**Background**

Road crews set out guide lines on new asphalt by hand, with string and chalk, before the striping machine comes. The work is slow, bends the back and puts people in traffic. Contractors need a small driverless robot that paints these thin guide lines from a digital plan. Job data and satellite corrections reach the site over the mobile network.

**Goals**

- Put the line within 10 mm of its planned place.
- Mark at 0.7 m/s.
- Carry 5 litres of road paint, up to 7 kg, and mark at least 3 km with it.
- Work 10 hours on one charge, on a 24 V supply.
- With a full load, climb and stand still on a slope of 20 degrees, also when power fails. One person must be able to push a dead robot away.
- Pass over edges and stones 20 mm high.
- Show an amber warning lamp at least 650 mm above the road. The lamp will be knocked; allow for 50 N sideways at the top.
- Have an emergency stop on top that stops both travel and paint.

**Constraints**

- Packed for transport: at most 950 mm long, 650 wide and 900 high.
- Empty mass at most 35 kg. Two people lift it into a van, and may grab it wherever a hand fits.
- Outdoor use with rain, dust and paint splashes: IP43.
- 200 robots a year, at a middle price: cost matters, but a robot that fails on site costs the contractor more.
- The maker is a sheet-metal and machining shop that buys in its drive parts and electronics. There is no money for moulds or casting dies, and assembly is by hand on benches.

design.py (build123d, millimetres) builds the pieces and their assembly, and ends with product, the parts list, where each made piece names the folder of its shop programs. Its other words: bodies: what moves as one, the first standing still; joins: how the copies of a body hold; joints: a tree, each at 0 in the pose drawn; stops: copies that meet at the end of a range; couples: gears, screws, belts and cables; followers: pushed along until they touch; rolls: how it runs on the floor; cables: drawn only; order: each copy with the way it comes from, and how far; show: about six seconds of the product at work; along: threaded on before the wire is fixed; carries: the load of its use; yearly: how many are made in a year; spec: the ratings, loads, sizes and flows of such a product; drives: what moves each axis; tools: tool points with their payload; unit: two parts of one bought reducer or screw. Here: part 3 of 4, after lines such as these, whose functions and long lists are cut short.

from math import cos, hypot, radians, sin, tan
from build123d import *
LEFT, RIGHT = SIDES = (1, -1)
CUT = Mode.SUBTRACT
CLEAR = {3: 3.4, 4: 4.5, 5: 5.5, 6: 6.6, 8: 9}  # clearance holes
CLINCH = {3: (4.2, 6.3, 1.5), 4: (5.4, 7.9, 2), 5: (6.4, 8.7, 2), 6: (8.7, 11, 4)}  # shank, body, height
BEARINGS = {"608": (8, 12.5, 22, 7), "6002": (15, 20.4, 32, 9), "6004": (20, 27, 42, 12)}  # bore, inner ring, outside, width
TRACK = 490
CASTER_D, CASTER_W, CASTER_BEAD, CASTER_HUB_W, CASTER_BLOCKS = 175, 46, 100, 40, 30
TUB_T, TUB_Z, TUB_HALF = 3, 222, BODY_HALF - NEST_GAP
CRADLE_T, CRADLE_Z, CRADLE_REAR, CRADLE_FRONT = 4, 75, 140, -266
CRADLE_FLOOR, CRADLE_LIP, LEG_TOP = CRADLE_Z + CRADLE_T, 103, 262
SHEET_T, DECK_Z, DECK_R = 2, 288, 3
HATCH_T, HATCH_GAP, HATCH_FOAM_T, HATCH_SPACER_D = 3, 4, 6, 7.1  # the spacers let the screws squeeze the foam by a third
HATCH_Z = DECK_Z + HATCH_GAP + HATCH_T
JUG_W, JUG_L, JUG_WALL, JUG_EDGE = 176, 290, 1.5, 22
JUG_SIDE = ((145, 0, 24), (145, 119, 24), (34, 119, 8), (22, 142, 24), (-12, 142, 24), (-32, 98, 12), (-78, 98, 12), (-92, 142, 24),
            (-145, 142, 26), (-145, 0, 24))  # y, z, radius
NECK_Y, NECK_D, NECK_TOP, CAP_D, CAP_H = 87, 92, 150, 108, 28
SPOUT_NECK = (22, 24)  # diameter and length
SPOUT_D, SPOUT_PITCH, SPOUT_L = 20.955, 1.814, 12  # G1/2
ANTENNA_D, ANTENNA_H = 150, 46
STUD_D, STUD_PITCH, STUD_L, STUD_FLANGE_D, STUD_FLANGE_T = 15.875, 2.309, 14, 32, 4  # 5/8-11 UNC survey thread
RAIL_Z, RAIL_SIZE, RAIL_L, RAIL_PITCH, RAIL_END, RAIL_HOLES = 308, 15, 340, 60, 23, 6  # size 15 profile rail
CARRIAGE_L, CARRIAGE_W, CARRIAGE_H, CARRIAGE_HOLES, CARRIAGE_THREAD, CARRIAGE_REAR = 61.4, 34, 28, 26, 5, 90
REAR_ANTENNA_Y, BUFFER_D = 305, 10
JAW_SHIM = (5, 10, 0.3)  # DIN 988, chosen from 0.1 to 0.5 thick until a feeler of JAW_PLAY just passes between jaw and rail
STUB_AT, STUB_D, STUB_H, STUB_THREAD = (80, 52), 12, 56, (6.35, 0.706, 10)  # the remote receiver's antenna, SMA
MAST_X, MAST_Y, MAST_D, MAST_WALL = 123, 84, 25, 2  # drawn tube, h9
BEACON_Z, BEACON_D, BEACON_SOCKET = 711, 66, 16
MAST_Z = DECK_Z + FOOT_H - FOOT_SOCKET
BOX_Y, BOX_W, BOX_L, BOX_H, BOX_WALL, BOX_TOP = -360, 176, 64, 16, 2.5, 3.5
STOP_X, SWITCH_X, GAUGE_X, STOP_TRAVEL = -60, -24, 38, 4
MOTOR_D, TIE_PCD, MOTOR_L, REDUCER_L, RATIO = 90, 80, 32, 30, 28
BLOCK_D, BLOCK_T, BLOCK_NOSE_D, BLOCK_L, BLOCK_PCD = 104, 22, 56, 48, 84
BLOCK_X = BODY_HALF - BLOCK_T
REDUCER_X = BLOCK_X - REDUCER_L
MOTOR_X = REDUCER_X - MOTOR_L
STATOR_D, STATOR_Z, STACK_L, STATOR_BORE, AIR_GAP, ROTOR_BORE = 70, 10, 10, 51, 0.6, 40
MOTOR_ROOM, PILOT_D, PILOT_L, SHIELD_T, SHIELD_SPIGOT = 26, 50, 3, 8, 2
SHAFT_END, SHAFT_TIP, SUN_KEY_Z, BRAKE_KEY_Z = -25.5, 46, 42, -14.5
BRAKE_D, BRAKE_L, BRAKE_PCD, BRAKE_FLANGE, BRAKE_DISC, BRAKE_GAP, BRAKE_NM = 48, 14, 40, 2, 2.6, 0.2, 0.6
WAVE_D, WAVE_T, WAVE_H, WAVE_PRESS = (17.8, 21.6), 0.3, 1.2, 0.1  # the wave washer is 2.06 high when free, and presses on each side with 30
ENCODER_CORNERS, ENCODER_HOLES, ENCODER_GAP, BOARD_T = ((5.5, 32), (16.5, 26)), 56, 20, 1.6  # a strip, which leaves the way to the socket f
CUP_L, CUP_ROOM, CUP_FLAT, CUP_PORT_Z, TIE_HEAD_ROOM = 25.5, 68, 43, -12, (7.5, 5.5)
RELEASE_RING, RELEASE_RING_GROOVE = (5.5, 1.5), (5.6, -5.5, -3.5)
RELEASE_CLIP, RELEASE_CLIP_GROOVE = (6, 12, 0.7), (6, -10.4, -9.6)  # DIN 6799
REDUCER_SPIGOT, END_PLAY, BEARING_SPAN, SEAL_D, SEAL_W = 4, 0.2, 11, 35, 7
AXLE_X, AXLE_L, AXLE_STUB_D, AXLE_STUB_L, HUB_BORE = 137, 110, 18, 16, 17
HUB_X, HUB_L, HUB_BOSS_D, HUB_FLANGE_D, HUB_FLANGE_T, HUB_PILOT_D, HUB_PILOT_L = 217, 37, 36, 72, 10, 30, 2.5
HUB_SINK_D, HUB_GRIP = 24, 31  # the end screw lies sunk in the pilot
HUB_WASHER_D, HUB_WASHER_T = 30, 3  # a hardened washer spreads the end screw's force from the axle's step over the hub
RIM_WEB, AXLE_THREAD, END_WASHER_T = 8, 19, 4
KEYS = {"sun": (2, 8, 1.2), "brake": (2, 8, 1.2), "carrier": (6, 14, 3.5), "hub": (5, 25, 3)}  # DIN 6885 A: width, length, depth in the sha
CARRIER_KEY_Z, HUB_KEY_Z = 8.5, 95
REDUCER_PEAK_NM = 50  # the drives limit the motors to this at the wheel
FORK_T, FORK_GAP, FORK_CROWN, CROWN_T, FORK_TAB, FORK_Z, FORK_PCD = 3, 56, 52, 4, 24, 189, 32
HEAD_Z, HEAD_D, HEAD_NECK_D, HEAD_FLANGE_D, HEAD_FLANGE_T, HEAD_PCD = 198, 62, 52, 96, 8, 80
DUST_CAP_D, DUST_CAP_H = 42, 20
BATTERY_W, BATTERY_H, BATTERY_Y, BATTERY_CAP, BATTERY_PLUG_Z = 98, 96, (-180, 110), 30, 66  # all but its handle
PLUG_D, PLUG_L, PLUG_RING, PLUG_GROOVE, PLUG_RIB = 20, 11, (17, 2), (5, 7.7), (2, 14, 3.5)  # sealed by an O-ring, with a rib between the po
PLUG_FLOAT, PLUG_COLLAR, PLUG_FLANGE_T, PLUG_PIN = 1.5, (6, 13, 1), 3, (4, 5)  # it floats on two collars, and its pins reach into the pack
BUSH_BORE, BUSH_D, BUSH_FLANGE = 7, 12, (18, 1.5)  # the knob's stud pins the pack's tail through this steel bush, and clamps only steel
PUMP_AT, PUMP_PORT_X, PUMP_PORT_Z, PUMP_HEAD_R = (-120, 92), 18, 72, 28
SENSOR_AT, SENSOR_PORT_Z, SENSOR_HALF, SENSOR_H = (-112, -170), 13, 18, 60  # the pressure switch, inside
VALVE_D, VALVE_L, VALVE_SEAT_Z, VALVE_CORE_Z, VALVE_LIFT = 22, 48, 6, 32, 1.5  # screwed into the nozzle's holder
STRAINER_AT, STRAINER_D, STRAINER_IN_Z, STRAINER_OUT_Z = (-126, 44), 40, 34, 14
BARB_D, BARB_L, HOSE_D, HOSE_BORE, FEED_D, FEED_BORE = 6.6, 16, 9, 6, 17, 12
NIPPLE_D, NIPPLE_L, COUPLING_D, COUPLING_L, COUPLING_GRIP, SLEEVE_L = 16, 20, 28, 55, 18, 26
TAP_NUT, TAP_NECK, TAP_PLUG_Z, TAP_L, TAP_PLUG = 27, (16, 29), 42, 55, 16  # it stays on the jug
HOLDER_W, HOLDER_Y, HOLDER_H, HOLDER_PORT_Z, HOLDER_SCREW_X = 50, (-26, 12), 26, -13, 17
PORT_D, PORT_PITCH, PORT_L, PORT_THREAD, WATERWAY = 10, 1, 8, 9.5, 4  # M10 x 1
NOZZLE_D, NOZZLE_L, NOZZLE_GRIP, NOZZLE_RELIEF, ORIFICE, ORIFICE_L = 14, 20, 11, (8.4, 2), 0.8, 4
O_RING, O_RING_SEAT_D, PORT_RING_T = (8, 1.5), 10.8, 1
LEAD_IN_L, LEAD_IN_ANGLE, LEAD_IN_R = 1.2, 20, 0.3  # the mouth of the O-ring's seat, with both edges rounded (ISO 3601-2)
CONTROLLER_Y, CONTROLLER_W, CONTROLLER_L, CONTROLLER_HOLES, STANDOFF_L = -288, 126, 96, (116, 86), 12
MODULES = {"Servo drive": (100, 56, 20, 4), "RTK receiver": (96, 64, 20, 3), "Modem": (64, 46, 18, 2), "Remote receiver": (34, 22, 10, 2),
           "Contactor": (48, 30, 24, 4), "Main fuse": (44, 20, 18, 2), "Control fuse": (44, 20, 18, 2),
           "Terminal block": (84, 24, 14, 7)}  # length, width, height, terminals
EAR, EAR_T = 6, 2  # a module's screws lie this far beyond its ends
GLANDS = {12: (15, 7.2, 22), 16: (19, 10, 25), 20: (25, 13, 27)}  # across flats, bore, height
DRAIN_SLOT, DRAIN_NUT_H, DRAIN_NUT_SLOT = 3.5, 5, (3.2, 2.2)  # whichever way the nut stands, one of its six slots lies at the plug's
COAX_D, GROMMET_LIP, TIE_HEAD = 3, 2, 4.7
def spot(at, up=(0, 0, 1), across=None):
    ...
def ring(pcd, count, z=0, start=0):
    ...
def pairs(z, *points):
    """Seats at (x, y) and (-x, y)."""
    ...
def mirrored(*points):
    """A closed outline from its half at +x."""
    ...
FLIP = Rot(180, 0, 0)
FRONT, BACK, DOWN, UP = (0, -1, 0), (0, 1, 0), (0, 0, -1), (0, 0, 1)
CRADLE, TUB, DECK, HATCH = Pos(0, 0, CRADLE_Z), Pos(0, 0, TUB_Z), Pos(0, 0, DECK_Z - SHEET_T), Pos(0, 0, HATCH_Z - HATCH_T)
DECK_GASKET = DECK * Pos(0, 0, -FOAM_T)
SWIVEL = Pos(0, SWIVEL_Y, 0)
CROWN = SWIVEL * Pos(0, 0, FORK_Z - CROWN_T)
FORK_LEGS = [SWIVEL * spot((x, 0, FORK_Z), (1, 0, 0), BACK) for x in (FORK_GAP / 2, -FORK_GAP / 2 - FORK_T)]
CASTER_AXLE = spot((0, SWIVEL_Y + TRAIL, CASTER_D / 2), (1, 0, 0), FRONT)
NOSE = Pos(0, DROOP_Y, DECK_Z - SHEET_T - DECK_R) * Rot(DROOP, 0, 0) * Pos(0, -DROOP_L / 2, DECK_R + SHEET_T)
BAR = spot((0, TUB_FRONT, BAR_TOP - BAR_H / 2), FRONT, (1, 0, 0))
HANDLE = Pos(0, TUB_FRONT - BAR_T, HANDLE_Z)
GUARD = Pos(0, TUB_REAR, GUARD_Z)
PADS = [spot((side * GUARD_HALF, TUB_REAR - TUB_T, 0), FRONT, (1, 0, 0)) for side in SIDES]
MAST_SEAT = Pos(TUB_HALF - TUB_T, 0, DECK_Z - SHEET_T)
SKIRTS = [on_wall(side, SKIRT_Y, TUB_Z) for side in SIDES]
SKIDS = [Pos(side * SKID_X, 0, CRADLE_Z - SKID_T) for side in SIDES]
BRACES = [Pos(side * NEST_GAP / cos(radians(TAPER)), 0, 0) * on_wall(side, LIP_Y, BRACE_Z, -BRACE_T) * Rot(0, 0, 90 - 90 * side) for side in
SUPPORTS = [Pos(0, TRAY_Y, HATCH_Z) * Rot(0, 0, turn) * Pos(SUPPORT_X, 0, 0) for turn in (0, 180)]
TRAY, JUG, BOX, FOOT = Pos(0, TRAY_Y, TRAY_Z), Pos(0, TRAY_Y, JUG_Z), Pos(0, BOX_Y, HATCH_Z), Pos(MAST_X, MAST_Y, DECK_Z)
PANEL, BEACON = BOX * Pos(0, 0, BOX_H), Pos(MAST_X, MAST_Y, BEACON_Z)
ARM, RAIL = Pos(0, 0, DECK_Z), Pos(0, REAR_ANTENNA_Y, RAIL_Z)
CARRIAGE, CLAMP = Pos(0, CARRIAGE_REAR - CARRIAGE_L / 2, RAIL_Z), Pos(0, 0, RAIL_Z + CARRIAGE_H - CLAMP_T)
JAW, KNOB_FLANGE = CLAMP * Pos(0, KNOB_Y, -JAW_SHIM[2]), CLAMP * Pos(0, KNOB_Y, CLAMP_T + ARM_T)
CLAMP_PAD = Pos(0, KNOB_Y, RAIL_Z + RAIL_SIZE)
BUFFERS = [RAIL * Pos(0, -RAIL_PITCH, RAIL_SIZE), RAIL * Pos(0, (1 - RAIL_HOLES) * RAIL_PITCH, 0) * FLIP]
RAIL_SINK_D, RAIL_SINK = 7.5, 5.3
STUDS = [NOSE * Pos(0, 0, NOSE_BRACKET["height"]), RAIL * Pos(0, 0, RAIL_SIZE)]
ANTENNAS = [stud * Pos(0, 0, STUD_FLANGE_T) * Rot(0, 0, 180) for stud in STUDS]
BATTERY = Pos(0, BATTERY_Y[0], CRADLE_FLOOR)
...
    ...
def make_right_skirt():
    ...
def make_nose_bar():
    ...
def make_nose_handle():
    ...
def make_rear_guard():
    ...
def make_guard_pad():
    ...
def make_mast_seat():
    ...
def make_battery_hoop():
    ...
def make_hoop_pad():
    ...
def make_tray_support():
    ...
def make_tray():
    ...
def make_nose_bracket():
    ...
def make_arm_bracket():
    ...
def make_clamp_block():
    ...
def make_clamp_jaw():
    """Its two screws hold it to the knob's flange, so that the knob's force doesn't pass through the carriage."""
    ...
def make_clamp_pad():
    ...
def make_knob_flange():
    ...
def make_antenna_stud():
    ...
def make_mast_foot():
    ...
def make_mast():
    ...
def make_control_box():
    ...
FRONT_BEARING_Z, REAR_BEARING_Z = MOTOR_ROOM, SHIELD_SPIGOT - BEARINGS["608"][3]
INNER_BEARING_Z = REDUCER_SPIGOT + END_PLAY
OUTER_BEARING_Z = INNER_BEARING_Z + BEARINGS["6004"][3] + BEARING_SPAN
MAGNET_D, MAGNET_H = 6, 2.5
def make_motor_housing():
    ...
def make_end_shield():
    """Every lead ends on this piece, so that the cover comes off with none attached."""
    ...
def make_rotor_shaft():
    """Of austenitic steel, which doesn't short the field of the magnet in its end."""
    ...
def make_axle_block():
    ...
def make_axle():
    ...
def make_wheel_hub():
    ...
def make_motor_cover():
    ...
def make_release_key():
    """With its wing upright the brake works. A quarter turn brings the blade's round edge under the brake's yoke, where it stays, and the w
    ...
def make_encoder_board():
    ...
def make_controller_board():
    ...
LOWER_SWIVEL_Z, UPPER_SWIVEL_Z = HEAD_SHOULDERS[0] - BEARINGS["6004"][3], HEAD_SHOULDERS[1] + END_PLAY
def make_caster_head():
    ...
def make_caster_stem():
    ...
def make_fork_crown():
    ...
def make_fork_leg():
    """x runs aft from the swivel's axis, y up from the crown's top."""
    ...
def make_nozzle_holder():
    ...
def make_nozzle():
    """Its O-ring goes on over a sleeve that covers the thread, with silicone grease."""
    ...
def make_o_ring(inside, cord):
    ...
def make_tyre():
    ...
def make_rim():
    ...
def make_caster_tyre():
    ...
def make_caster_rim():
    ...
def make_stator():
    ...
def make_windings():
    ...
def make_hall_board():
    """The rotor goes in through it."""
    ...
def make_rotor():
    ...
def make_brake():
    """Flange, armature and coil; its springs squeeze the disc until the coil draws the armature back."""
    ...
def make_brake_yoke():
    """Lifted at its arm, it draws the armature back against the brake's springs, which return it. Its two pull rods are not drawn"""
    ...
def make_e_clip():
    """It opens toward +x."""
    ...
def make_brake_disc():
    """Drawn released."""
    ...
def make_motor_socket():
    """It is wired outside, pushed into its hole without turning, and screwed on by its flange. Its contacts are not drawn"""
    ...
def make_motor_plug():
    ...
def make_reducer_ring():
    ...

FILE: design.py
def make_reducer_sun():
    z0, z1 = PILOT_L + 1, SHAFT_TIP - MOTOR_L
    with BuildPart() as sun:
        disc(14, z0, z1)
        disc(8, z0, z1, CUT)
        key_slot("sun", 8, z0, z1)
    return sun.part


def make_reducer_carrier():
    """Both stages of planets with their carriers, and the output hub."""
    seat, out = AXLE_X - REDUCER_X, REDUCER_L + 2.5
    with BuildPart() as carrier:
        disc(62, 15.5, seat - 0.5)
        disc(62, 24, 26.5)
        disc(AXLE_STUB_D + 12, seat - 0.5, out)
        with PolarLocations(19.8, 3):
            disc(24.6, 6, 14)
            disc(8, 14, 16)
        with PolarLocations(23, 3, start_angle=60):
            disc(18.5, seat, 23.5)
            disc(8, 16, 25)
        disc(AXLE_STUB_D, seat - 0.5, out, CUT)
        key_slot("carrier", AXLE_STUB_D, seat - 0.5, out)
    return carrier.part


def make_sleeve(inside, outside, length):
    with BuildPart() as sleeve:
        disc(outside, 0, length)
        if inside:
            disc(inside, 0, length, CUT)
    return sleeve.part


def make_inner_ring(size):
    d, shoulder, _, width = BEARINGS[size]
    return make_sleeve(d, shoulder, width)


def make_outer_ring(size):
    _, shoulder, d, width = BEARINGS[size]
    with BuildPart() as outer:
        turn([(shoulder + 0.3, 0), (d - 0.6, 0), (d, 0.3), (d, width - 0.3), (d - 0.6, width), (shoulder + 0.3, width)])
    return outer.part


def make_wave_washer():
    swing = (WAVE_H - WAVE_T) / 2 + WAVE_PRESS
    rims = [Edge.make_spline([(d / 2 * cos(radians(a)), d / 2 * sin(radians(a)), swing * (1 + cos(radians(3 * a)))) for a in range(0, 360, 10)], periodic=True) for d in WAVE_D]
    with BuildPart() as washer:
        extrude(Face.make_surface_from_curves(*rims), amount=WAVE_T, dir=UP)
    return washer.part


def make_shaft_seal():
    with BuildPart() as seal:
        turn([(20, 2), (23, 1), (24, 5), (31, 5), (31, 0), (SEAL_D, 0), (SEAL_D, SEAL_W), (20.4, SEAL_W), (22, 4.5), (20, 2.6)])
    return seal.part


def make_key(key):
    width, length, _ = KEYS[key]
    with BuildPart() as parallel_key:
        with BuildSketch(Plane.YZ):
            SlotOverall(length, width, rotation=90)
        extrude(amount=width)
    return parallel_key.part


# Bought: antennas, arm and beacon

TNC_AT = (51, 0, 7)


def make_antenna():
    r = ANTENNA_D / 2
    with BuildPart() as antenna:
        with BuildSketch(Plane.XZ):
            with BuildLine():
                Polyline((0, ANTENNA_H), (0, 0), (27, 0), (31, 13), (r - 7, 22), (r - 1, 25), (r - 1, 27), (r, 27), (r, 31))
                tangent = TangentArc((r, 31), (r - 5, 37), tangent=(0, 1))
                TangentArc((0, ANTENNA_H), tangent @ 1, tangent=(1, 0))
            make_face()
        revolve(axis=Axis.Z)
        disc(STUD_D, 0, STUD_L + 3, CUT)
        with Locations(TNC_AT):
            disc(13, 0, 14)
    return antenna.part


def make_whip():
    with BuildPart() as whip:
        turn([(0, 0), (28, 0), (28, 5), (12, 13), (7, 15), (7, 28), (3, 30), (3, 52), (6, 54), (6, 72), (2.4, 74), (2.4, 196), (4, 197), (4, 202), (0, 202)])
    return whip.part


def make_stub():
    d, _, length = STUB_THREAD
    with BuildPart() as stub:
        turn([(0, -length), (d, -length), (d, 0), (STUB_D + 4, 0), (STUB_D + 4, 4), (STUB_D, 8), (STUB_D - 2, STUB_H, 4), (0, STUB_H)])
    return stub.part


def make_stub_nut():
    with BuildPart() as nut:
        hexagon(9, 0, 2)
        disc(STUB_THREAD[0], 0, 2, CUT)
    return nut.part


def rail_section(play):
    half, waist = RAIL_SIZE / 2 + play, 5.5 + play
    return mirrored((half, -play), (half, 5 - play), (waist, 7), (waist, 10), (half, 12), (half, RAIL_SIZE + play))


def make_rail():
    holes = [Pos(0, -k * RAIL_PITCH, RAIL_SIZE) for k in range(RAIL_HOLES)]
    with BuildPart() as rail:
        pad(Plane.XZ.offset(-RAIL_END), rail_section(0), RAIL_L)
        bore(holes, CLEAR[4], RAIL_SIZE + 1)
        bore(holes, RAIL_SINK_D, RAIL_SINK)
    return rail.part


def make_carriage():
    with BuildPart() as carriage:
        slab((-CARRIAGE_W / 2, CARRIAGE_W / 2), (-19.7, 19.7), (4.3, CARRIAGE_H))
        slab((0.5 - CARRIAGE_W / 2, CARRIAGE_W / 2 - 0.5), (-CARRIAGE_L / 2, CARRIAGE_L / 2), (4.3, CARRIAGE_H - 1))
        pad(Plane.XZ.offset(-CARRIAGE_L), rail_section(0.03), 2 * CARRIAGE_L, mode=CUT)
        bore(ring(CARRIAGE_HOLES * 2 ** 0.5, 4, CARRIAGE_H, 45), 4, CARRIAGE_THREAD)
    return carriage.part


def make_buffer():
    with BuildPart() as buffer:
        disc(BUFFER_D, 0, 10)
        disc(4, 0, 7, CUT)
    return buffer.part


def make_star_knob():
    with BuildPart() as knob:
        disc(32, 10, 21)
        with PolarLocations(18.5, 6):
            disc(12, 10, 21, CUT)
        chamfer(knob.edges().group_by(Axis.Z)[-1], 1)
        disc(12, 0, 10)
        disc(6, -KNOB_STUD, 0)
    return knob.part

def make_beacon_base():
    with BuildPart() as base:
        turn([(0, 0), (60, 0, 3), (60, 27), (54, 27), (54, 30), (60, 30), (60, 32), (28, 32), (28, 74), (0, 74)])  # the LED column stands inside the lens
        disc(MAST_D + 0.1, 0, BEACON_SOCKET, CUT)
        disc(10, 0, BEACON_SOCKET + 6, CUT)
        bore([BEACON_SEAT], CLEAR[3], 8)
        bore([BEACON_SEAT * Pos(0, 0, 14)], 7, 14)
    return base.part


def make_beacon_lens():
    d = BEACON_D
    with BuildPart() as lens:
        turn([(54, 27), (d + 4, 27, 2), (d + 4, 39, 1.5), (d, 39), (d, 83), (d - 3, 83), (d - 3, 87), (d - 1.6, 87), (d - 1.6, 90), (d - 6, 90), (d - 6, 81),
              (d - 4, 81), (d - 4, 30), (54, 30)])
        with PolarLocations(d / 2 + 2.1, 48):  # flutes
            disc(5, 42, 81, CUT)
    return lens.part


def make_beacon_cap():
    d = BEACON_D
    with BuildPart() as cap:
        turn([(0, 94), (d - 1.6, 94), (d - 1.6, 87), (d - 3, 87), (d - 3, 83), (d + 1, 83), (d + 1, 97, 3), (0, 97)])
    return cap.part


# Bought: paint circuit

def jug_body(wall):
    """The jug's outer shape, or with a wall its room."""
    side = outline(Plane.YZ, JUG_SIDE)
    with BuildPart() as body:
        extrude(offset(side, -wall, mode=Mode.PRIVATE) if wall else side, amount=JUG_W / 2 - wall, both=True)
        fillet(body.edges().group_by(Axis.X)[0] + body.edges().group_by(Axis.X)[-1], JUG_EDGE - wall)
        with Locations((0, NECK_Y)):
            disc(NECK_D - 4 * wall, 100, NECK_TOP + wall)
    return body.part


def make_jug():
    skin, room = jug_body(0), jug_body(JUG_WALL)
    with BuildPart() as jug:
        add(skin)
        for z in (44, 57):  # beads
            pad(Plane.XY.offset(z), oblong(-JUG_W / 2 - 2, JUG_W / 2 + 2, -JUG_L / 2 - 2, JUG_L / 2 + 2), 7, JUG_EDGE + 2)
        pad(Plane.XY.offset(26), oblong(-13, 13, -JUG_L / 2 - 3, -JUG_L / 2 + 4), 88, 1)  # level stripe
        pad(Plane.XZ.offset(-8), oblong(-13, 13, 118, 135), 116, 6)  # handle
        with Locations(SPOUT):
            disc(SPOUT_NECK[0], -SPOUT_NECK[1], 0)
            disc(SPOUT_D, 0, SPOUT_L)
            disc(10, -SPOUT_NECK[1], SPOUT_L, CUT)
        add(room, mode=CUT)
    return jug.part


def make_jug_cap():
    with BuildPart() as cap:
        turn([(NECK_D, 3 - CAP_H), (CAP_D, 3 - CAP_H), (CAP_D, 3, 5), (14, 3), (14, 17, 3), (2, 17), (2, 0), (NECK_D, 0)])  # with its vent
        with PolarLocations(CAP_D / 2 + 4, 20):
            disc(13, -CAP_H + 7, 3, CUT)
    return cap.part


def make_coupling():
    """Snaps over a nipple; its ribbed nut clamps the hose."""
    d, sleeve, end = COUPLING_D, SLEEVE_L, COUPLING_L
    with BuildPart() as coupling:
        turn([(NIPPLE_D + 0.1, 0), (d - 3, 0), (d, 3), (d, sleeve), (d - 5, sleeve + 3), (d - 5, end - 22), (d, end - 20), (d, end - 6), (FEED_D + 4, end), (FEED_D - 0.4, end),
              (FEED_D - 0.4, end - COUPLING_GRIP), (10, end - COUPLING_GRIP), (10, NIPPLE_L), (NIPPLE_D + 0.1, NIPPLE_L), (NIPPLE_D + 0.1, 6.9), (NIPPLE_D - 0.8, 6.9),
              (NIPPLE_D + 0.1, 4.5)])
        with PolarLocations(d / 2, 10):
            slab((-1, 1), (-1.2, 1.2), (end - COUPLING_GRIP, end), CUT)
        for z in (9, 13, 17):  # the sleeve's grip
            turn(oblong(d - 1.6, d, z, z + 2), CUT)
    return coupling.part


def make_tap():
    """Screwed on the jug's spout; it is shut before the hose is uncoupled. The washer in its swivel nut is not drawn"""
    (z0, z1), d = TAP_NECK, COUPLING_D
    with BuildPart() as tap:
        hexagon(TAP_NUT, 1, z0)
        turn([(0, z0), (20, z0), (20, z1), (d - 3, z1 + 2), (d - 3, TAP_L), (0, TAP_L)])
        disc(SPOUT_D, 0, SPOUT_L, CUT)
        nipple(Pos(0, 0, TAP_L))
        disc(10, 0, TAP_L + NIPPLE_L, CUT)
        with Locations(TAP_AT):
            disc(20, -11, -6)
            disc(20, 6, 14)
            disc(TAP_PLUG + 0.06, -TAP_PLUG / 2 - 0.05, TAP_PLUG / 2 + 0.05, CUT)
            disc(8.06, 0, 14, CUT)
    return tap.part


def make_tap_plug():
    with BuildPart() as plug:
        disc(TAP_PLUG, -TAP_PLUG / 2, TAP_PLUG / 2)
        disc(8, 0, 15)
        pad(Plane.XY.offset(14.05), [(-7, -6, 5), (26, -3, 2), (26, 3, 2), (-7, 6, 5)], 8)
        bore([spot((TAP_PLUG / 2, 0, 0), (1, 0, 0))], 10, TAP_PLUG + 1)
    return plug.part


def make_strainer():
    with BuildPart() as strainer:
        pad(Plane.XY, oblong(-32, 32, -9, 9), 4, 6)
        turn([(0, 0), (STRAINER_D, 0), (STRAINER_D, 46), (STRAINER_D - 4, 46), (STRAINER_D - 4, 58, 3), (STRAINER_D - 12, 58), (STRAINER_D - 12, 57), (0, 57)])
        with PolarLocations(STRAINER_D / 2 - 1, 12):  # the cap's grip
            disc(4, 48, 58, CUT)
        with Locations(STRAINER_IN):
            disc(22, -26, 0)
        nipple(STRAINER_IN)
        with Locations(BARBS["strainer"]):
            disc(12, -8, 0)
        barb(BARBS["strainer"])
        disc(STRAINER_D - 6, 5, 44, CUT)
        with Locations(STRAINER_IN):
            disc(10, -36, NIPPLE_L, CUT)
        with Locations(BARBS["strainer"]):
            disc(WATERWAY, -12, BARB_L, CUT)
        bore(STRAINER_SEATS, CLEAR[4], 5)
    return strainer.part


def make_pump():
    x, y, z = PUMP_PORT_X, PUMP_HEAD_R + BARB_L, PUMP_PORT_Z
    with BuildPart() as pump:
        pad(Plane.XY, oblong(-40, 40, -18, 18), 4, 8)
        turn([(0, 0), (37, 0), (37, z - 14), (2 * PUMP_HEAD_R, z - 14), (2 * PUMP_HEAD_R, z + 12, 3), (10, z + 12), (10, z + 16), (0, z + 16)])
        slab((-25, 25), (0, PUMP_HEAD_R), (z - 10, z + 9))
        for port in ("pump in", "pump out"):
            barb(BARBS[port])
        rod(WATERWAY, [(-x, y, z), (-x, -x, z), (x, -x, z), (x, y, z)], x - 1, mode=CUT)
        turn([(0, 6), (6.1, 6), (6.1, 10), (26, 10), (26, 42), (6.1, 42), (6.1, z - 6), (30, z - 6), (30, z + 6), (0, z + 6)], CUT)
        bore(PUMP_SEATS, CLEAR[4], 5)
    return pump.part


def make_pump_rotor():
    with BuildPart() as rotor:
        disc(6, 6.05, PUMP_PORT_Z + 5.95)
        disc(24, 12, 40)
        disc(22, PUMP_PORT_Z - 5, PUMP_PORT_Z - 3)
        with PolarLocations(9.5, 3):
            disc(10, PUMP_PORT_Z - 4, PUMP_PORT_Z + 4)
    return rotor.part


def make_pressure_switch():
    """The paint runs through its foot, under a diaphragm."""
    with BuildPart() as sensor:
        pad(Plane.XY, oblong(-26, 26, -8, 8), 4, 5)
        pad(Plane.XY, oblong(-14, 14, -SENSOR_HALF, SENSOR_HALF), 26, 3)
        pad(Plane.XY.offset(26), oblong(-15, 15, -15, 15), 30, 6)
        disc(10, 56, SENSOR_H)
        for port in ("sensor in", "sensor out"):
            barb(BARBS[port])
        for port in ("sensor in", "sensor out"):
            with Locations(BARBS[port]):
                disc(WATERWAY, -SENSOR_HALF - 1, BARB_L, CUT)
        disc(3, SENSOR_PORT_Z, 20, CUT)
        disc(18, 20, 22, CUT)
        bore(SENSOR_SEATS, CLEAR[4], 5)
    return sensor.part


def make_valve():
    """The paint passes beside the plunger's guide to the seat, which lies in the threaded end."""
    seat, top = VALVE_SEAT_Z, VALVE_L - 8
    with BuildPart() as valve:
        turn([(0, -PORT_L), (PORT_D, -PORT_L), (PORT_D, 0), (16, 0), (16, 7), (VALVE_D, 7), (VALVE_D, VALVE_L, 2), (0, VALVE_L)])
        hexagon(19, 0, 7)
        barb(BARBS["valve"])
        disc(3, -PORT_L, seat, CUT)
        for z0, z1 in ((seat, seat + 5), (top - 3, top)):
            disc(16, z0, z1, CUT)
        disc(8.1, seat, VALVE_CORE_Z, CUT)
        with Locations((6.5, 0)):
            disc(2.8, seat, top, CUT)
        disc(WATERWAY, top - 1, VALVE_L + BARB_L, CUT)
    return valve.part


def along(place, distance):
    return (place * Pos(0, 0, distance)).position


def hose_line(k, *between):
    return [along(HOSE_ENDS[k], 1), *map(Vector, between), along(HOSE_ENDS[k + 1], 1)]


# Corners and bend radius. The feed hose turns level with the tap and short of the rear antenna; its legs give the slack for drawing its coupling off
HOSE_LINES = {
    "Feed hose": ([along(COUPLINGS[0], COUPLING_L - COUPLING_GRIP), along(COUPLINGS[0], 172),
                   along(COUPLINGS[1], 148), along(COUPLINGS[1], COUPLING_L - COUPLING_GRIP)], 60),
    "Suction hose": (hose_line(0, along(HOSE_ENDS[0], 46), (-116, 112, 240), along(HOSE_ENDS[1], 48) + (0, 0, 57), along(HOSE_ENDS[1], 48)), 28),
    "Pressure hose": (hose_line(2, along(HOSE_ENDS[2], 50), (-74, 170, 90), (-74, -50, 90), along(HOSE_ENDS[3], 40)), 32),
    "Nozzle hose": (hose_line(4, (SENSOR_AT[0], HOSE_DROP_Y, CRADLE_FLOOR + SENSOR_PORT_Z), (0, HOSE_DROP_Y, CRADLE_Z + HOLDER_PORT_Z)), 36),
}


def make_hose(name):
    corners, radius = HOSE_LINES[name]
    d, inside = (FEED_D, FEED_BORE) if name == "Feed hose" else (HOSE_D, HOSE_BORE)
    with BuildPart() as hose:
        rod(d, [corner - corners[0] for corner in corners], radius, inside)
    return hose.part


def make_hose_clip():
    with BuildPart() as clip:
        disc(HOSE_D + 1.2, 0, 5)
        slab((HOSE_D / 2, HOSE_D / 2 + 2.5), (-2, 2), (0, 5))
        disc(HOSE_D - 0.3, 0, 5, CUT)
    return clip.part


# Bought: supply and electronics

BATTERY_L, PLUG_PINS = BATTERY_Y[1] - BATTERY_Y[0], pairs(0, (5.5, 0))
CASE_WALL, CELL_D, CELL_L, CELL_PITCH, CELLS, CELLS_Y = 3, 21, 70, 22.5, 35, (19, 226)  # 7 x 5 cells of 5 Ah in rows of four, packed to the front to weigh on the caster


def make_battery():
    half = BATTERY_W / 2
    with BuildPart() as pack:
        pad(Plane.XZ, oblong(-half, half, 0, BATTERY_H), BATTERY_CAP - BATTERY_L, 8)
        chamfer(pack.edges().group_by(Axis.Y)[0], 3)
        socket = spot((0, 0, BATTERY_PLUG_Z), FRONT, (1, 0, 0))
        with Locations(socket):  # the pack's poles lie at its bottom
            disc(PLUG_D + 0.2, -BATTERY_SOCKET, 0, CUT)
            Cone(PLUG_D / 2 + 0.1, PLUG_D / 2 + 1, 2.5, align=(Align.CENTER, Align.CENTER, Align.MAX), mode=CUT)
            slab((-PLUG_RIB[0] / 2 - 0.6, PLUG_RIB[0] / 2 + 0.6), (-PLUG_RIB[1] / 2 - 0.6, PLUG_RIB[1] / 2 + 0.6), (-PLUG_L - PLUG_RIB[2] - 0.5, 0), CUT)
        bore([socket * pin for pin in PLUG_PINS], PLUG_PIN[0], BATTERY_SOCKET + PLUG_PIN[1] + 0.5)
        bore([socket * seat for seat in PLUG_SEATS], 10, 6)
        pad(Plane.XZ.offset(1 - CELLS_Y[0]), oblong(CASE_WALL - half, half - CASE_WALL, CASE_WALL, BATTERY_H - CASE_WALL), -BATTERY_L, 1.5, CUT)
    return pack.part


def make_battery_cells():
    """The cells stand between two holder plates, which carry their nickel strips."""
    half, floor = 2 * CELL_PITCH - 0.5, CASE_WALL + 3
    with BuildPart() as cells:
        for z in (CASE_WALL, floor + CELL_L):
            slab((-half, half), CELLS_Y, (z, z + 3))
        with Locations(*[((k % 4 - 1.5) * CELL_PITCH, CELLS_Y[0] + (k // 4 + 0.6) * CELL_PITCH) for k in range(CELLS)]):
            disc(CELL_D, floor, floor + CELL_L)
    return cells.part


def make_battery_board():
    """It stands on the case's floor, behind the cells."""
    y, z = CELLS_Y[1] + 6, CASE_WALL
    with BuildPart() as board:
        slab((-40, 40), (y, y + BOARD_T), (z, z + 70))
        slab((-30, 30), (y, y + 7), (z + 8, z + 58))
    return board.part


def make_battery_handle():
    half, end, grip = BATTERY_W / 2, BATTERY_L, Plane.XY.offset(BATTERY_H - 16)
    with BuildPart() as handle:
        pad(Plane.XZ.offset(BATTERY_CAP - end), oblong(-half, half, 0, BATTERY_H), -BATTERY_CAP, 8)
        pad(grip, [(-70, end - 22, 4), (70, end - 22, 4), (70, end + 50, 32), (-70, end + 50, 32)], 16)
        pad(grip, [(-54, end, 4), (54, end, 4), (54, end + 34, 18), (-54, end + 34, 18)], 16, mode=CUT)
        corners = [Pos(side * 37, end + 17) * Rot(0, 0, -side * angle) * Pos(0, 25.2) for side in SIDES for angle in (17, 45, 73)]
        cheeks = [Pos(side * 62, end + y) * Rot(0, 0, 90) for side in SIDES for y in (2, 13)]
        with Locations(*[Pos(x, end + 42) for x in range(-33, 34, 11)], *corners, *cheeks):  # pockets between its ribs
            slab((-4.4, 4.4), (-5, 5), (BATTERY_H - 10, BATTERY_H), CUT)
        pad(Plane.XY, [(-16, end), (16, end), (16, end + 28, 6), (-16, end + 28, 6)], BATTERY_TAB)
        bore([KNOBS[1]], BUSH_D, BATTERY_TAB, BATTERY)
        bore([KNOBS[1]], *BUSH_FLANGE, BATTERY)
    return handle.part


def make_battery_bush():
    d, t = BUSH_FLANGE
    with BuildPart() as bush:
        turn([(BUSH_BORE, -BATTERY_TAB), (BUSH_D, -BATTERY_TAB), (BUSH_D, -t), (d, -t), (d, 0), (BUSH_BORE, 0)])
    return bush.part


def make_battery_plug():
    near, far, tip = (-SHEET_T - depth for depth in (*PLUG_GROOVE, PLUG_L))
    with BuildPart() as plug:
        pad(Plane.XY, oblong(-28, 28, -15, 15), PLUG_FLANGE_T, 4)
        disc(22, PLUG_FLANGE_T, 18)
        turn([(0, 0), (PLUG_D, 0), (PLUG_D, near), (PLUG_RING[0], near), (PLUG_RING[0], far), (PLUG_D, far), (PLUG_D, tip + 1), (PLUG_D - 2, tip), (0, tip)])
        slab((-PLUG_RIB[0] / 2, PLUG_RIB[0] / 2), (-PLUG_RIB[1] / 2, PLUG_RIB[1] / 2), (tip - PLUG_RIB[2], tip))
        with Locations(*PLUG_PINS):
            disc(PLUG_PIN[0], 0, -SHEET_T - BATTERY_SOCKET - PLUG_PIN[1])
        bore([seat * FLIP for seat in PLUG_SEATS], PLUG_COLLAR[0] + 2 * PLUG_FLOAT, PLUG_FLANGE_T)
    return plug.part


def make_plug_collar():
    """The screw clamps the collar, not the plug, which finds the pack's socket by itself."""
    d, rim, t = PLUG_COLLAR
    with BuildPart() as collar:
        turn([(3.2, 0), (d, 0), (d, PLUG_GRIP - t), (rim, PLUG_GRIP - t), (rim, PLUG_GRIP), (3.2, PLUG_GRIP)])
    return collar.part


def terminals(name):
    length, _, height, count = MODULES[name]
    return [Pos((k + 0.5 - count / 2) * length / count, 0, height + 6) for k in range(count)]


def make_module(name):
    length, width, height, _ = MODULES[name]
    with BuildPart() as module:
        pad(Plane.XY, oblong(-length / 2 - 2 * EAR, length / 2 + 2 * EAR, -min(width / 2, 12), min(width / 2, 12)), EAR_T, 4)
        pad(Plane.XY, oblong(-length / 2, length / 2, -width / 2, width / 2), height, 2)
        with Locations(*terminals(name)):
            slab((-4.5, 4.5), (-6, 6), (-6, 0))
        if name == "Servo drive":  # cooling fins
            with Locations(*[(0, side * y) for side in SIDES for y in (12, 17, 22)]):
                slab((-length / 2, length / 2), (-1.5, 1.5), (height - 5, height), CUT)
        bore(ears(name), CLEAR[4], EAR_T + 1)
    return module.part


def make_switch_body():
    """The 16 mm barrel of stop button and main switch, with its contacts."""
    with BuildPart() as barrel:
        turn([(0, -28), (15, -28), (15, -10), (16, -10), (16, 0), (20, 0), (20, 5), (10.1, 5), (10.1, -2), (12.1, -2), (12.1, -4 - STOP_TRAVEL), (0, -4 - STOP_TRAVEL)])
    return barrel.part


def make_stop_head():
    with BuildPart() as head:
        turn([(0, -4), (12, -4), (12, -2), (10, -2), (10, 13), (30, 13), (30, 27, 3), (0, 27)])
    return head.part


def make_switch_knob():
    with BuildPart() as knob:
        turn([(0, -3.95 - STOP_TRAVEL), (12, -3.95 - STOP_TRAVEL), (12, -2.05), (10, -2.05), (10, 5.05), (17, 5.05), (17, 9), (0, 9)])
        pad(Plane.XY.offset(9), oblong(-3, 3, -9, 9), 9, 2)
    return knob.part


def make_gauge():
    with BuildPart() as gauge:
        pad(Plane.XY, oblong(-31, 31, -16, 16), 2, 2)
        slab((-23, 23), (-10, 10), (1.5, 2), CUT)
        slab((-29, 29), (-14, 14), (-16, 0))
        for side in SIDES:  # its spring clips
            slab((side * 26.5, side * 28), (-5, 5), (-13, -1), CUT)
            pad(Plane.XZ.offset(-4), [(side * 28.5, -BOX_TOP), (side * 29.7, -BOX_TOP), (side * 28.5, -9)], 8)
    return gauge.part


def make_gland(d):
    """Its rubber insert, which grips the cable, and its sealing ring are not drawn"""
    across, inside, height = GLANDS[d]
    with BuildPart() as gland:
        turn([(0, -8), (d, -8), (d, 0), (across - 2, 0), (across - 2, height - 3), (across - 5, height), (0, height)])
        hexagon(across, 0, 3.5)
        hexagon(across, 6, height - 6)
        disc(inside, -8, height, CUT)
    return gland.part


def make_drain():
    """Its slot lets water out at the level of the tub's floor, and air in and out through a sintered filter, which is not drawn"""
    with BuildPart() as drain:
        disc(12, -8, 0)
        hexagon(17, 0, 9)
        disc(6, -8, 6, CUT)
        slab((-DRAIN_SLOT / 2, DRAIN_SLOT / 2), (-7, 7), (-8, -TUB_T), CUT)
    return drain.part


def make_drain_nut():
    """Castellated, with its slots on the tub's floor."""
    width, height = DRAIN_NUT_SLOT
    with BuildPart() as nut:
        hexagon(17, 0, DRAIN_NUT_H)
        disc(12, 0, DRAIN_NUT_H, CUT)
        with PolarLocations(7, 6, start_angle=30):
            slab((-3, 3), (-width / 2, width / 2), (0, height), CUT)
    return nut.part


def make_lock_nut(d):
    with BuildPart() as nut:
        hexagon(GLANDS[d][0], 0, 2.8)
        disc(d, 0, 2.8, CUT)
    return nut.part


def make_grommet(t, d):
    """Its skin is pierced, and closes on the cable."""
    lip, back = GROMMET_LIP, -t - GROMMET_LIP
    with BuildPart() as grommet:
        turn([(8, back), (12, back), (13.6, -t), (12, -t), (12, 0), (16, 0), (15, lip), (d, lip), (d, lip - 0.8), (8, lip - 0.8)])
    return grommet.part


def make_cable_tie():
    """Drawn tight on the cable behind a grommet, it takes a pull from outside."""
    with BuildPart() as tie:
        disc(COAX_D + 2, -TIE_HEAD / 2 - 1.25, -TIE_HEAD / 2 + 1.25)
        slab((COAX_D / 2 + 0.5, COAX_D / 2 + 4.6), (-2.5, 2.5), (-TIE_HEAD, 0))
        disc(COAX_D, -TIE_HEAD, 0, CUT)
    return tie.part


def make_dust_cap():
    """Its sleeve passes through the deck into the caster's head."""
    d, sleeve = DUST_CAP_D, BEARINGS["6002"][2] + 0.15
    with BuildPart() as cap:
        turn([(sleeve - 2, -SHEET_T - 5), (sleeve, -SHEET_T - 5), (sleeve, 0), (d, 0), (d, 1.5), (d - 5, 2.5), (21, 12), (0, 12), (0, 11), (19, 11), (sleeve - 2, 3)])
        hexagon(16, 12, DUST_CAP_H)
    return cap.part


def make_remote():
    """The hand remote; x runs from its top edge to the grips."""
    edge, grip, rise, face = REMOTE_EDGE, REMOTE_GRIP, REMOTE_GRIP - REMOTE_EDGE, 2 * REMOTE_GRIP - REMOTE_EDGE + 6
    with BuildPart() as remote:
        slab((-edge, 46), (-70, 70), (-edge, face))
        fillet(remote.edges(), edge)
        for side in SIDES:
            with Locations(spot((REMOTE_SPAN, side * REMOTE_GRIP_Y, rise), (1, side * 0.1, -0.07))):
                disc(2 * grip, -50, 0)
                Sphere(grip)
            with Locations((15, side * 38, face)):  # gimbal and stick
                disc(36, -2, 1)
                disc(32, -4, 8, CUT)
                disc(18, -4, -1)
                disc(4, -1, 10)
                disc(8, 10, 19)
        slab((0, 20), (-15, 15), (face - 1, face), CUT)  # screen
        with Locations((25, 0), (32, -9), (32, 9)):  # power and trim buttons
            disc(6, face - 2, face + 1.5)
        with Locations(*[(x, 8 - REMOTE_GRIP_Y) for x in (52, 60, 68)]):  # menu keys
            disc(6, rise, rise + grip + 1)
        with Locations((38, -40)):  # speaker
            with PolarLocations(3, 6):
                disc(1.6, face - 5, face, CUT)
        with Locations(*[(0, REMOTE_GRIP_Y + y) for y in (-5, -1, 3)]):  # grille on the right grip
            slab((52, 72), (-1, 1), (rise + grip - 2, face), CUT)
    return remote.part


def make_phone():
    with BuildPart() as phone:
        with BuildSketch(Plane.XZ):
            with Locations(((PHONE_W - PHONE_T) / 2, 0)):
                SlotOverall(PHONE_W, PHONE_T)
        extrude(amount=PHONE_L / 2, both=True)
        chamfer(phone.edges().group_by(Axis.Y)[0] + phone.edges().group_by(Axis.Y)[-1], 2)
    return phone.part


# Bought: fasteners

def make_screw(screw):
    kind, (d, length) = screw.split()[0], size_of(screw)
    d = 2.9 if kind == "TAPPING" else d
    wide, high = {"ISO4762": ({3: 5.5, 4: 7, 5: 8.5, 6: 10, 8: 13}.get(d), d), "ISO7380": ({4: 7.6, 5: 9.5, 6: 10.5, 8: 14}.get(d), 0.55 * d),
                  "ISO10642": (2.24 * d, 0), "TAPPING": (5.5, 2.4)}[kind]
    head = {"ISO4762": [(d, 0), (wide, 0), (wide, 0.9 * high), (0.9 * wide, high)], "ISO10642": [(d, (d - wide) / 2), (wide, 0)]}.get(
        kind, [(d, 0), (wide, 0), (wide, 0.15 * high), (0.8 * wide, 0.65 * high), (0.5 * wide, high)])
    with BuildPart() as part:
        turn([(0, -length), (0.77 * d, -length), (d, 0.12 * d - length), *head, (0, high)])
        hexagon(d * (0.8 if kind == "ISO4762" else 0.62), high - 0.4 * d, high, CUT)
    return part.part


def make_clinch_nut(d):
    shank, body, height = CLINCH[d]
    with BuildPart() as nut:
        turn([(d, -0.9), (shank, -0.9), (shank, 0), (body, 0), (body, height), (d, height)])
    return nut.part


def make_nyloc(d):
    across, hex_h, height = {8: (13, 6.8, 9.2), 10: (16, 8.4, 11.4)}[d]
    with BuildPart() as nut:
        hexagon(across, 0, hex_h)
        turn([(0, hex_h), (0.94 * across, hex_h), (0.8 * across, height), (0, height)])
        disc(d, 0, height, CUT)
    return nut.part


def screws(screw):
    shape = make_screw(screw)
    return [seat * shape for kind, places in SCREWS.values() if kind == screw for seat in places]


def nut_places(key):
    return [seat * Pos(0, 0, -CLINCHED[key][1]) * FLIP for seat in seats(key)]


def clinch_nuts(d):
    shape = make_clinch_nut(d)
    return [at * shape for key in CLINCHED if size_of(SCREWS[key][0])[0] == d for at in nut_places(key)]


def copies(shape, places):
    return [place * shape for place in places]


def key_places(key, x, d, z):
    return on_drives(x, Pos(d / 2 - KEYS[key][2], 0, z))


MOTOR_BEARINGS = on_drives(MOTOR_X, Pos(0, 0, FRONT_BEARING_Z), Pos(0, 0, REAR_BEARING_Z))
AXLE_BEARINGS = on_drives(BLOCK_X, Pos(0, 0, OUTER_BEARING_Z), Pos(0, 0, INNER_BEARING_Z))
CASTER_BEARINGS = [CASTER_AXLE * Pos(0, 0, z) for z in (CASTER_HUB_W / 2 - 7, -CASTER_HUB_W / 2)]
LOWER_SWIVEL, UPPER_SWIVEL = (SWIVEL * Pos(0, 0, HEAD_Z + z) for z in (LOWER_SWIVEL_Z, UPPER_SWIVEL_Z))
SIDE_SPACER = (FORK_GAP - CASTER_HUB_W) / 2
SWITCHES = [PANEL * Pos(STOP_X, 0, 0), PANEL * Pos(SWITCH_X, 0, 0)]

if __name__ == "__main__":
    assembly = Compound(children=[
        CRADLE * make_cradle(),  # Cradle-1
        *copies(make_corner_brace(), BRACES),  # Corner brace
        *copies(make_tail_skid(), SKIDS),  # Tail skid
        TUB * make_tub(),  # Tub-1
        *copies(make_sealer("Rear"), SEAMS["Rear"][2]),  # Rear seam sealer
        *copies(make_sealer("Side"), SEAMS["Side"][2]),  # Side seam sealer
        *copies(make_sealer("Front"), SEAMS["Front"][2]),  # Front seam sealer
        DECK * make_deck(),  # Deck-1
        DECK_GASKET * make_deck_gasket(),  # Deck gasket-1
        Pos(0, 0, DECK_Z) * make_gasket(),  # Hatch gasket-1
        *copies(make_sleeve(4, HATCH_SPACER_D, SHEET_T + HATCH_GAP), [seat * Pos(0, 0, DECK_Z - SHEET_T - HATCH_Z) for seat in seats("hatch")]),  # Hatch spacer
        HATCH * make_hatch(),  # Hatch-1
        SKIRTS[0] * make_left_skirt(),  # Left skirt-1
        SKIRTS[1] * make_right_skirt(),  # Right skirt-1
        BAR * make_nose_bar(),  # Nose bar-1
        HANDLE * make_nose_handle(),  # Nose handle-1
        GUARD * make_rear_guard(),  # Rear guard-1
        *copies(make_guard_pad(), PADS),  # Guard pad
        MAST_SEAT * make_mast_seat(),  # Mast seat-1
        *copies(make_tray_support(), SUPPORTS),  # Tray support
        TRAY * make_tray(),  # Tray-1
        BOX * make_control_box(),  # Control box-1
        BOX * make_box_gasket(),  # Box gasket-1
        NOSE * make_nose_bracket(),  # Nose bracket-1
        ARM * make_arm_bracket(),  # Arm bracket-1
        CLAMP * make_clamp_block(),  # Clamp block-1
        JAW * make_clamp_jaw(),  # Clamp jaw-1
        *copies(make_sleeve(*JAW_SHIM), [JAW * seat for seat in JAW_SEATS]),  # Jaw shim
        CLAMP_PAD * make_clamp_pad(),  # Clamp pad-1
        KNOB_FLANGE * make_knob_flange(),  # Knob flange-1
        RAIL * make_rail(),  # Rail-1
        CARRIAGE * make_carriage(),  # Carriage-1
        *copies(make_buffer(), BUFFERS),  # Rail buffer
        *copies(make_star_knob(), KNOBS),  # Star knob
        *copies(make_antenna_stud(), STUDS),  # Antenna stud
        *copies(make_antenna(), ANTENNAS),  # Antenna
        WHIP * make_whip(),  # Whip antenna-1
        STUB * make_stub(),  # Stub antenna-1
        STUB * Pos(0, 0, -SHEET_T) * FLIP * make_stub_nut(),  # Stub antenna nut-1
        FOOT * make_mast_foot(),  # Mast foot-1

        Pos(MAST_X, MAST_Y, MAST_Z) * make_mast(),  # Mast-1
        BEACON * make_beacon_base(),  # Beacon base-1
        BEACON * make_beacon_lens(),  # Beacon lens-1
        BEACON * make_beacon_cap(),  # Beacon cap-1
        *copies(make_axle_block(), on_drives(BLOCK_X)),  # Axle block
        *copies(make_axle(), on_drives(AXLE_X)),  # Axle
        *copies(make_inner_ring("6004"), AXLE_BEARINGS),  # Axle bearing inner
        *copies(make_outer_ring("6004"), AXLE_BEARINGS),  # Axle bearing outer
        *copies(make_shaft_seal(), on_drives(BLOCK_X + BLOCK_L - SEAL_W - 0.5)),  # Axle seal
        *copies(make_key("carrier"), key_places("carrier", AXLE_X, AXLE_STUB_D, CARRIER_KEY_Z)),  # Carrier key
        *copies(make_key("hub"), key_places("hub", AXLE_X, HUB_BORE, HUB_KEY_Z)),  # Hub key
        *copies(make_key("sun"), key_places("sun", MOTOR_X, 8, SUN_KEY_Z)),  # Sun key
        *copies(make_key("brake"), key_places("brake", MOTOR_X, 8, BRAKE_KEY_Z)),  # Brake key
        *copies(make_reducer_ring(), on_drives(REDUCER_X)),  # Reducer ring
        *copies(make_reducer_carrier(), on_drives(REDUCER_X)),  # Reducer carrier
        *copies(make_reducer_sun(), on_drives(REDUCER_X)),  # Reducer sun
        *copies(make_motor_housing(), on_drives(MOTOR_X)),  # Motor housing
        *copies(make_stator(), on_drives(MOTOR_X + STATOR_Z)),  # Stator
        *copies(make_windings(), on_drives(MOTOR_X + STATOR_Z)),  # Windings
        *copies(make_hall_board(), on_drives(MOTOR_X + STATOR_Z)),  # Hall board
        *copies(make_rotor(), on_drives(MOTOR_X + STATOR_Z)),  # Rotor
        *copies(make_rotor_shaft(), on_drives(MOTOR_X)),  # Rotor shaft
        *copies(make_inner_ring("608"), MOTOR_BEARINGS),  # Motor bearing inner
        *copies(make_outer_ring("608"), MOTOR_BEARINGS),  # Motor bearing outer
        *copies(make_wave_washer(), on_drives(MOTOR_X + REAR_BEARING_Z - WAVE_H - WAVE_PRESS)),  # Wave washer
        *copies(make_end_shield(), on_drives(MOTOR_X)),  # End shield
        *copies(make_brake(), on_drives(CUP_X)),  # Brake
        *copies(make_brake_yoke(), on_drives(CUP_X)),  # Brake yoke
        *copies(make_brake_disc(), on_drives(CUP_X)),  # Brake disc
        *copies(make_release_key(), RELEASES),  # Release key
        *copies(make_o_ring(*RELEASE_RING), [at * Pos(0, 0, sum(RELEASE_RING_GROOVE[1:]) / 2) for at in RELEASES]),  # Release O-ring
        *copies(make_e_clip(), [at * Pos(0, 0, RELEASE_CLIP_GROOVE[1]) for at in RELEASES]),  # Release clip
        *copies(make_sleeve(0, MAGNET_D, MAGNET_H), on_drives(MOTOR_X + SHAFT_END)),  # Encoder magnet
        *copies(make_sleeve(3.2, 6, ENCODER_GAP), on_drives(CUP_X - ENCODER_GAP, *ENCODER_SEATS)),  # Encoder spacer
        *copies(make_encoder_board(), on_drives(CUP_X - ENCODER_GAP - BOARD_T)),  # Encoder board
        *copies(make_motor_cover(), on_drives(CUP_X - CUP_L)),  # Motor cover
        *copies(make_motor_socket(), MOTOR_SOCKETS),  # Motor socket
        *copies(make_motor_plug(), MOTOR_SOCKETS),  # Motor plug
        *copies(make_sleeve(HUB_BORE, HUB_WASHER_D, HUB_WASHER_T), on_drives(HUB_X - HUB_WASHER_T)),  # Hub washer
        *copies(make_wheel_hub(), on_drives(HUB_X)),  # Wheel hub
        *copies(make_sleeve(8.4, 23, END_WASHER_T), on_drives(HUB_X + HUB_GRIP)),  # Axle washer
        *copies(make_rim(), on_drives(TRACK / 2)),  # Rim
        *copies(make_tyre(), on_drives(TRACK / 2)),  # Tyre
        SWIVEL * Pos(0, 0, HEAD_Z) * make_caster_head(),  # Caster head-1
        LOWER_SWIVEL * make_inner_ring("6004"),  # Swivel bearing inner-1
        LOWER_SWIVEL * make_outer_ring("6004"),  # Swivel bearing outer-1
        UPPER_SWIVEL * make_inner_ring("6002"),  # Stem bearing inner-1
        UPPER_SWIVEL * make_outer_ring("6002"),  # Stem bearing outer-1
        SWIVEL * Pos(0, 0, FORK_Z) * make_caster_stem(),  # Caster stem-1
        UPPER_SWIVEL * Pos(0, 0, 9) * make_sleeve(10.5, 20, END_WASHER_T),  # Stem washer-1
        UPPER_SWIVEL * Pos(0, 0, 9 + END_WASHER_T) * make_nyloc(10),  # Stem nut-1
        SWIVEL * Pos(0, 0, DECK_Z) * make_dust_cap(),  # Dust cap-1
        CROWN * make_fork_crown(),  # Fork crown-1
        *copies(make_fork_leg(), FORK_LEGS),  # Fork leg
        CASTER_AXLE * make_caster_rim(),  # Caster rim-1
        CASTER_AXLE * make_caster_tyre(),  # Caster tyre-1
        *copies(make_inner_ring("608"), CASTER_BEARINGS),  # Caster bearing inner
        *copies(make_outer_ring("608"), CASTER_BEARINGS),  # Caster bearing outer
        CASTER_BEARINGS[1] * Pos(0, 0, 7) * make_sleeve(8.2, 12, CASTER_HUB_W - 14),  # Hub spacer-1
        *copies(make_sleeve(8.2, 12, SIDE_SPACER), [CASTER_AXLE * Pos(0, 0, z) for z in (CASTER_HUB_W / 2, -FORK_GAP / 2)]),  # Side spacer
        CASTER_AXLE * Pos(0, 0, -FORK_GAP / 2 - FORK_T) * FLIP * make_nyloc(8),  # Caster axle nut-1
        JUG * make_jug(),  # Jug-1
        JUG * Pos(0, NECK_Y, NECK_TOP) * make_jug_cap(),  # Jug cap-1
        TAP * make_tap(),  # Jug tap-1
        TAP * TAP_AT * make_tap_plug(),  # Jug tap lever-1
        *copies(make_coupling(), COUPLINGS),  # Hose coupling
        STRAINER * make_strainer(),  # Strainer-1
        PUMP * make_pump(),  # Pump-1
        PUMP * make_pump_rotor(),  # Pump rotor-1
        SENSOR * make_pressure_switch(),  # Pressure switch-1
        VALVE * make_valve(),  # Paint valve-1
        VALVE * Pos(0, 0, VALVE_SEAT_Z + VALVE_LIFT) * make_sleeve(0, 8, VALVE_CORE_Z - VALVE_SEAT_Z - VALVE_LIFT),  # Valve plunger-1
        HOLDER * make_nozzle_holder(),  # Nozzle holder-1
        NOZZLE * make_nozzle(),  # Nozzle-1
        NOZZLE * Pos(0, 0, LEAD_IN_L + NOZZLE_RELIEF[1] / 2) * make_o_ring(*O_RING),  # Nozzle O-ring-1
        HOLDER * HOLDER_PORT * make_sleeve(PORT_D + 0.2, 14, PORT_RING_T),  # Sealing ring-1
        Pos(HOSE_LINES["Feed hose"][0][0]) * make_hose("Feed hose"),  # Feed hose-1
        Pos(HOSE_LINES["Suction hose"][0][0]) * make_hose("Suction hose"),  # Suction hose-1
        Pos(HOSE_LINES["Pressure hose"][0][0]) * make_hose("Pressure hose"),  # Pressure hose-1
        Pos(HOSE_LINES["Nozzle hose"][0][0]) * make_hose("Nozzle hose"),  # Nozzle hose-1
        *copies(make_hose_clip(), [end * Pos(0, 0, 4) for end in HOSE_ENDS]),  # Hose clip
        BATTERY * make_battery_hoop(),  # Battery hoop-1
        *copies(make_hoop_pad(), HOOP_PADS),  # Hoop pad
        BATTERY_PLUG * make_battery_plug(),  # Battery plug-1
        *copies(make_plug_collar(), [BATTERY_PLUG * seat for seat in PLUG_SEATS]),  # Plug collar
        BATTERY_PLUG * Pos(0, 0, -SHEET_T - sum(PLUG_GROOVE) / 2) * make_o_ring(*PLUG_RING),  # Plug O-ring-1
        BATTERY * make_battery(),  # Battery case-1
        BATTERY * make_battery_cells(),  # Battery cells-1
        BATTERY * make_battery_board(),  # Battery guard board-1
        BATTERY * make_battery_handle(),  # Battery handle-1
        KNOBS[1] * make_battery_bush(),  # Battery bush-1
        CONTROLLER * make_controller_board(),  # Controller board-1
        *copies(make_sleeve(3, CLINCH[3][0], STANDOFF_L), [seat * Pos(0, 0, -BOARD_T - STANDOFF_L) for seat in seats("controller")]),  # Standoff
        *copies(make_module("Servo drive"), MODULE_AT["Servo drive"]),  # Servo drive
        *copies(make_module("RTK receiver"), MODULE_AT["RTK receiver"]),  # RTK receiver
        *copies(make_module("Modem"), MODULE_AT["Modem"]),  # Modem
        *copies(make_module("Remote receiver"), MODULE_AT["Remote receiver"]),  # Remote receiver
        *copies(make_module("Contactor"), MODULE_AT["Contactor"]),  # Contactor
        *copies(make_module("Main fuse"), MODULE_AT["Main fuse"]),  # Main fuse
        *copies(make_module("Control fuse"), MODULE_AT["Control fuse"]),  # Control fuse
        *copies(make_module("Terminal block"), MODULE_AT["Terminal block"]),  # Terminal block
        SWITCHES[0] * make_switch_body(),  # Stop button-1
        SWITCHES[0] * make_stop_head(),  # Stop button head-1
        SWITCHES[1] * make_switch_body(),  # Main switch-1
        SWITCHES[1] * make_switch_knob(),  # Main switch knob-1
        *copies(make_sleeve(16, 20, 4), [at * Pos(0, 0, -BOX_TOP - 4) for at in SWITCHES]),  # Switch nut
        PANEL * Pos(GAUGE_X, 0, 0) * make_gauge(),  # Battery gauge-1
        *copies(make_gland(12), TUB_GLANDS.values()),  # Small gland
        *copies(make_lock_nut(12), [at * Pos(0, 0, -TUB_T) * FLIP for at in TUB_GLANDS.values()]),  # Small gland nut
        *copies(make_gland(20), MOTOR_GLANDS),  # Motor gland
        *copies(make_lock_nut(20), [at * Pos(0, 0, -TUB_T) * FLIP for at in MOTOR_GLANDS]),  # Motor gland nut
        DRAIN * make_drain(),  # Breather drain-1
        DRAIN * Pos(0, 0, -TUB_T) * FLIP * make_drain_nut(),  # Drain nut-1
        BATTERY_GLAND * make_gland(16),  # Large gland-1
        BATTERY_GLAND * Pos(0, 0, -TUB_T) * FLIP * make_lock_nut(16),  # Large gland nut-1
        *copies(make_grommet(TUB_T, COAX_D), GROMMETS.values()),  # Grommet
        CRADLE_GROMMET * make_grommet(CRADLE_T, 4),  # Cradle grommet-1
        *copies(make_cable_tie(), [at * Pos(0, 0, -TUB_T - GROMMET_LIP) for at in GROMMETS.values()]),  # Cable tie
        REMOTE * make_remote(),  # Hand remote-1
        PHONE * make_phone(),  # Phone-1
        *screws("ISO7380 M4x8"),  # Button screw M4x8
        *screws("ISO7380 M4x10"),  # Button screw M4x10
        *screws("ISO7380 M5x8"),  # Button screw M5x8
        *screws("ISO7380 M5x10"),  # Button screw M5x10
        *screws("ISO7380 M5x12"),  # Button screw M5x12
        *screws("ISO7380 M5x35"),  # Button screw M5x35
        *screws("ISO7380 M6x12"),  # Button screw M6x12
        *screws("ISO7380 M6x16"),  # Button screw M6x16
        *screws("ISO7380 M8x20"),  # Button screw M8x20
        *screws("ISO4762 M3x8"),  # Cap screw M3x8
        *screws("ISO4762 M3x10"),  # Cap screw M3x10
        *screws("ISO4762 M3x20"),  # Cap screw M3x20
        *screws("ISO4762 M3x30"),  # Cap screw M3x30
        *screws("ISO4762 M4x12"),  # Cap screw M4x12
        *screws("ISO4762 M4x16"),  # Cap screw M4x16
        *screws("ISO4762 M4x20"),  # Cap screw M4x20
        *screws("ISO4762 M4x25"),  # Cap screw M4x25
        *screws("ISO4762 M4x100"),  # Cap screw M4x100
        *screws("ISO4762 M5x20"),  # Cap screw M5x20
        *screws("ISO4762 M5x40"),  # Cap screw M5x40
        *screws("ISO4762 M6x16"),  # Cap screw M6x16
        *screws("ISO4762 M6x20"),  # Cap screw M6x20
        *screws("ISO4762 M8x75"),  # Cap screw M8x75
        *screws("ISO10642 M3x8"),  # Countersunk screw M3x8
        *screws("ISO10642 M4x16"),  # Countersunk screw M4x16
        *screws("TAPPING 2.9x9.5"),  # Tapping screw 2.9x9.5
        *clinch_nuts(3),  # Clinch nut M3
        *clinch_nuts(4),  # Clinch nut M4
        *clinch_nuts(5),  # Clinch nut M5
        *clinch_nuts(6),  # Clinch nut M6
        KNOBS[1] * Pos(0, 0, -BATTERY_TAB - CRADLE_T) * FLIP * make_clinch_nut(6),  # Knob clinch nut-1
    ])


# Names of the copies

SCREW_NAMES = {"ISO7380": "Button screw", "ISO4762": "Cap screw", "ISO10642": "Countersunk screw", "TAPPING": "Tapping screw"}


def named(piece, *numbers):
    return [f"{piece}-{n}" for n in numbers]


def screw_piece(screw):
    return f"{SCREW_NAMES[screw.split()[0]]} {screw.split()[1]}"


def counted(piece, key, sets):
    """The copies of one set, where the sets share one piece."""
    first = 1 + sum(len(seats(other)) for other in sets[:sets.index(key)])
    return named(piece, *range(first, first + len(seats(key))))


def screws_of(key):
    return counted(screw_piece(SCREWS[key][0]), key, [other for other in SCREWS if SCREWS[other][0] == SCREWS[key][0]])


def nuts_of(key):
    d = size_of(SCREWS[key][0])[0]
    return counted(f"Clinch nut M{d}", key, [other for other in CLINCHED if size_of(SCREWS[other][0])[0] == d])


def half_of(items, n):
    """The left (1) or right (2) gear motor's share."""
    return items[:len(items) // 2] if n == 1 else items[len(items) // 2:]


def bearing(where, n):
    return [f"{where} bearing inner-{n}", f"{where} bearing outer-{n}"]


# Pieces

YELLOW, BLACK, ANODISED = "#ecd41c paint", "#1c1c1e paint", "#202124 anodised"
SHEET_AL, BAR_AL, SHEET_STEEL = "aluminium 5052-H32", "aluminium 6061-T6", "steel DC01"
MOTOR = "frameless brushless motor 70 x 10, bore 40, 0.75 N m at 7.2 A, with Hall sensors"  # 3500 rpm on 48 V, so 1600 on this supply
REDUCER = f"planetary reducer 90 x 30, two stages, {RATIO} to 1, 25 N m, {REDUCER_PEAK_NM} N m peak, keyed bores"
WHEEL, CASTER_WHEEL = "cast wheel 12 1/2 x 2 1/4 with tyre and tube, five bolts", "caster wheel 7 x 1 3/4 with tyre and tube, for 608 bearings"
RAIL_SET = f"stainless linear guide size 15: profile rail {RAIL_L} long with one ball carriage"
LAMP, JUG_SET = "LED beacon 24 V 3 W, amber, for a 25 mm pole", "water jug 5 L with vented cap and G1/2 spout"
PACK = "lithium battery pack 24 V 25 Ah with BMS protection and thermistor"
PLUG_SET = "sealed blind-mate battery connector with floating mount, 2 pin contacts, 40 A"
TAP_SET = "quarter-turn barrel tap with G1/2 hexagon swivel nut and garden quick-coupling plug"
BRAKE_SET = f"thin spring-applied holding brake {BRAKE_NM} N m with flange and hand release, {BRAKE_D} x {BRAKE_L}, keyed bore 8, 24 V to release, 1.5 W to hold"
PUMP_SET, VALVE_SET = "peristaltic pump 24 V 6 W, 20 to 120 mL/min, with gear motor", "in-line solenoid jet valve 2/2, closed at rest, 24 V 4 W, IP65, 6 mm barb, M10x1 outlet"
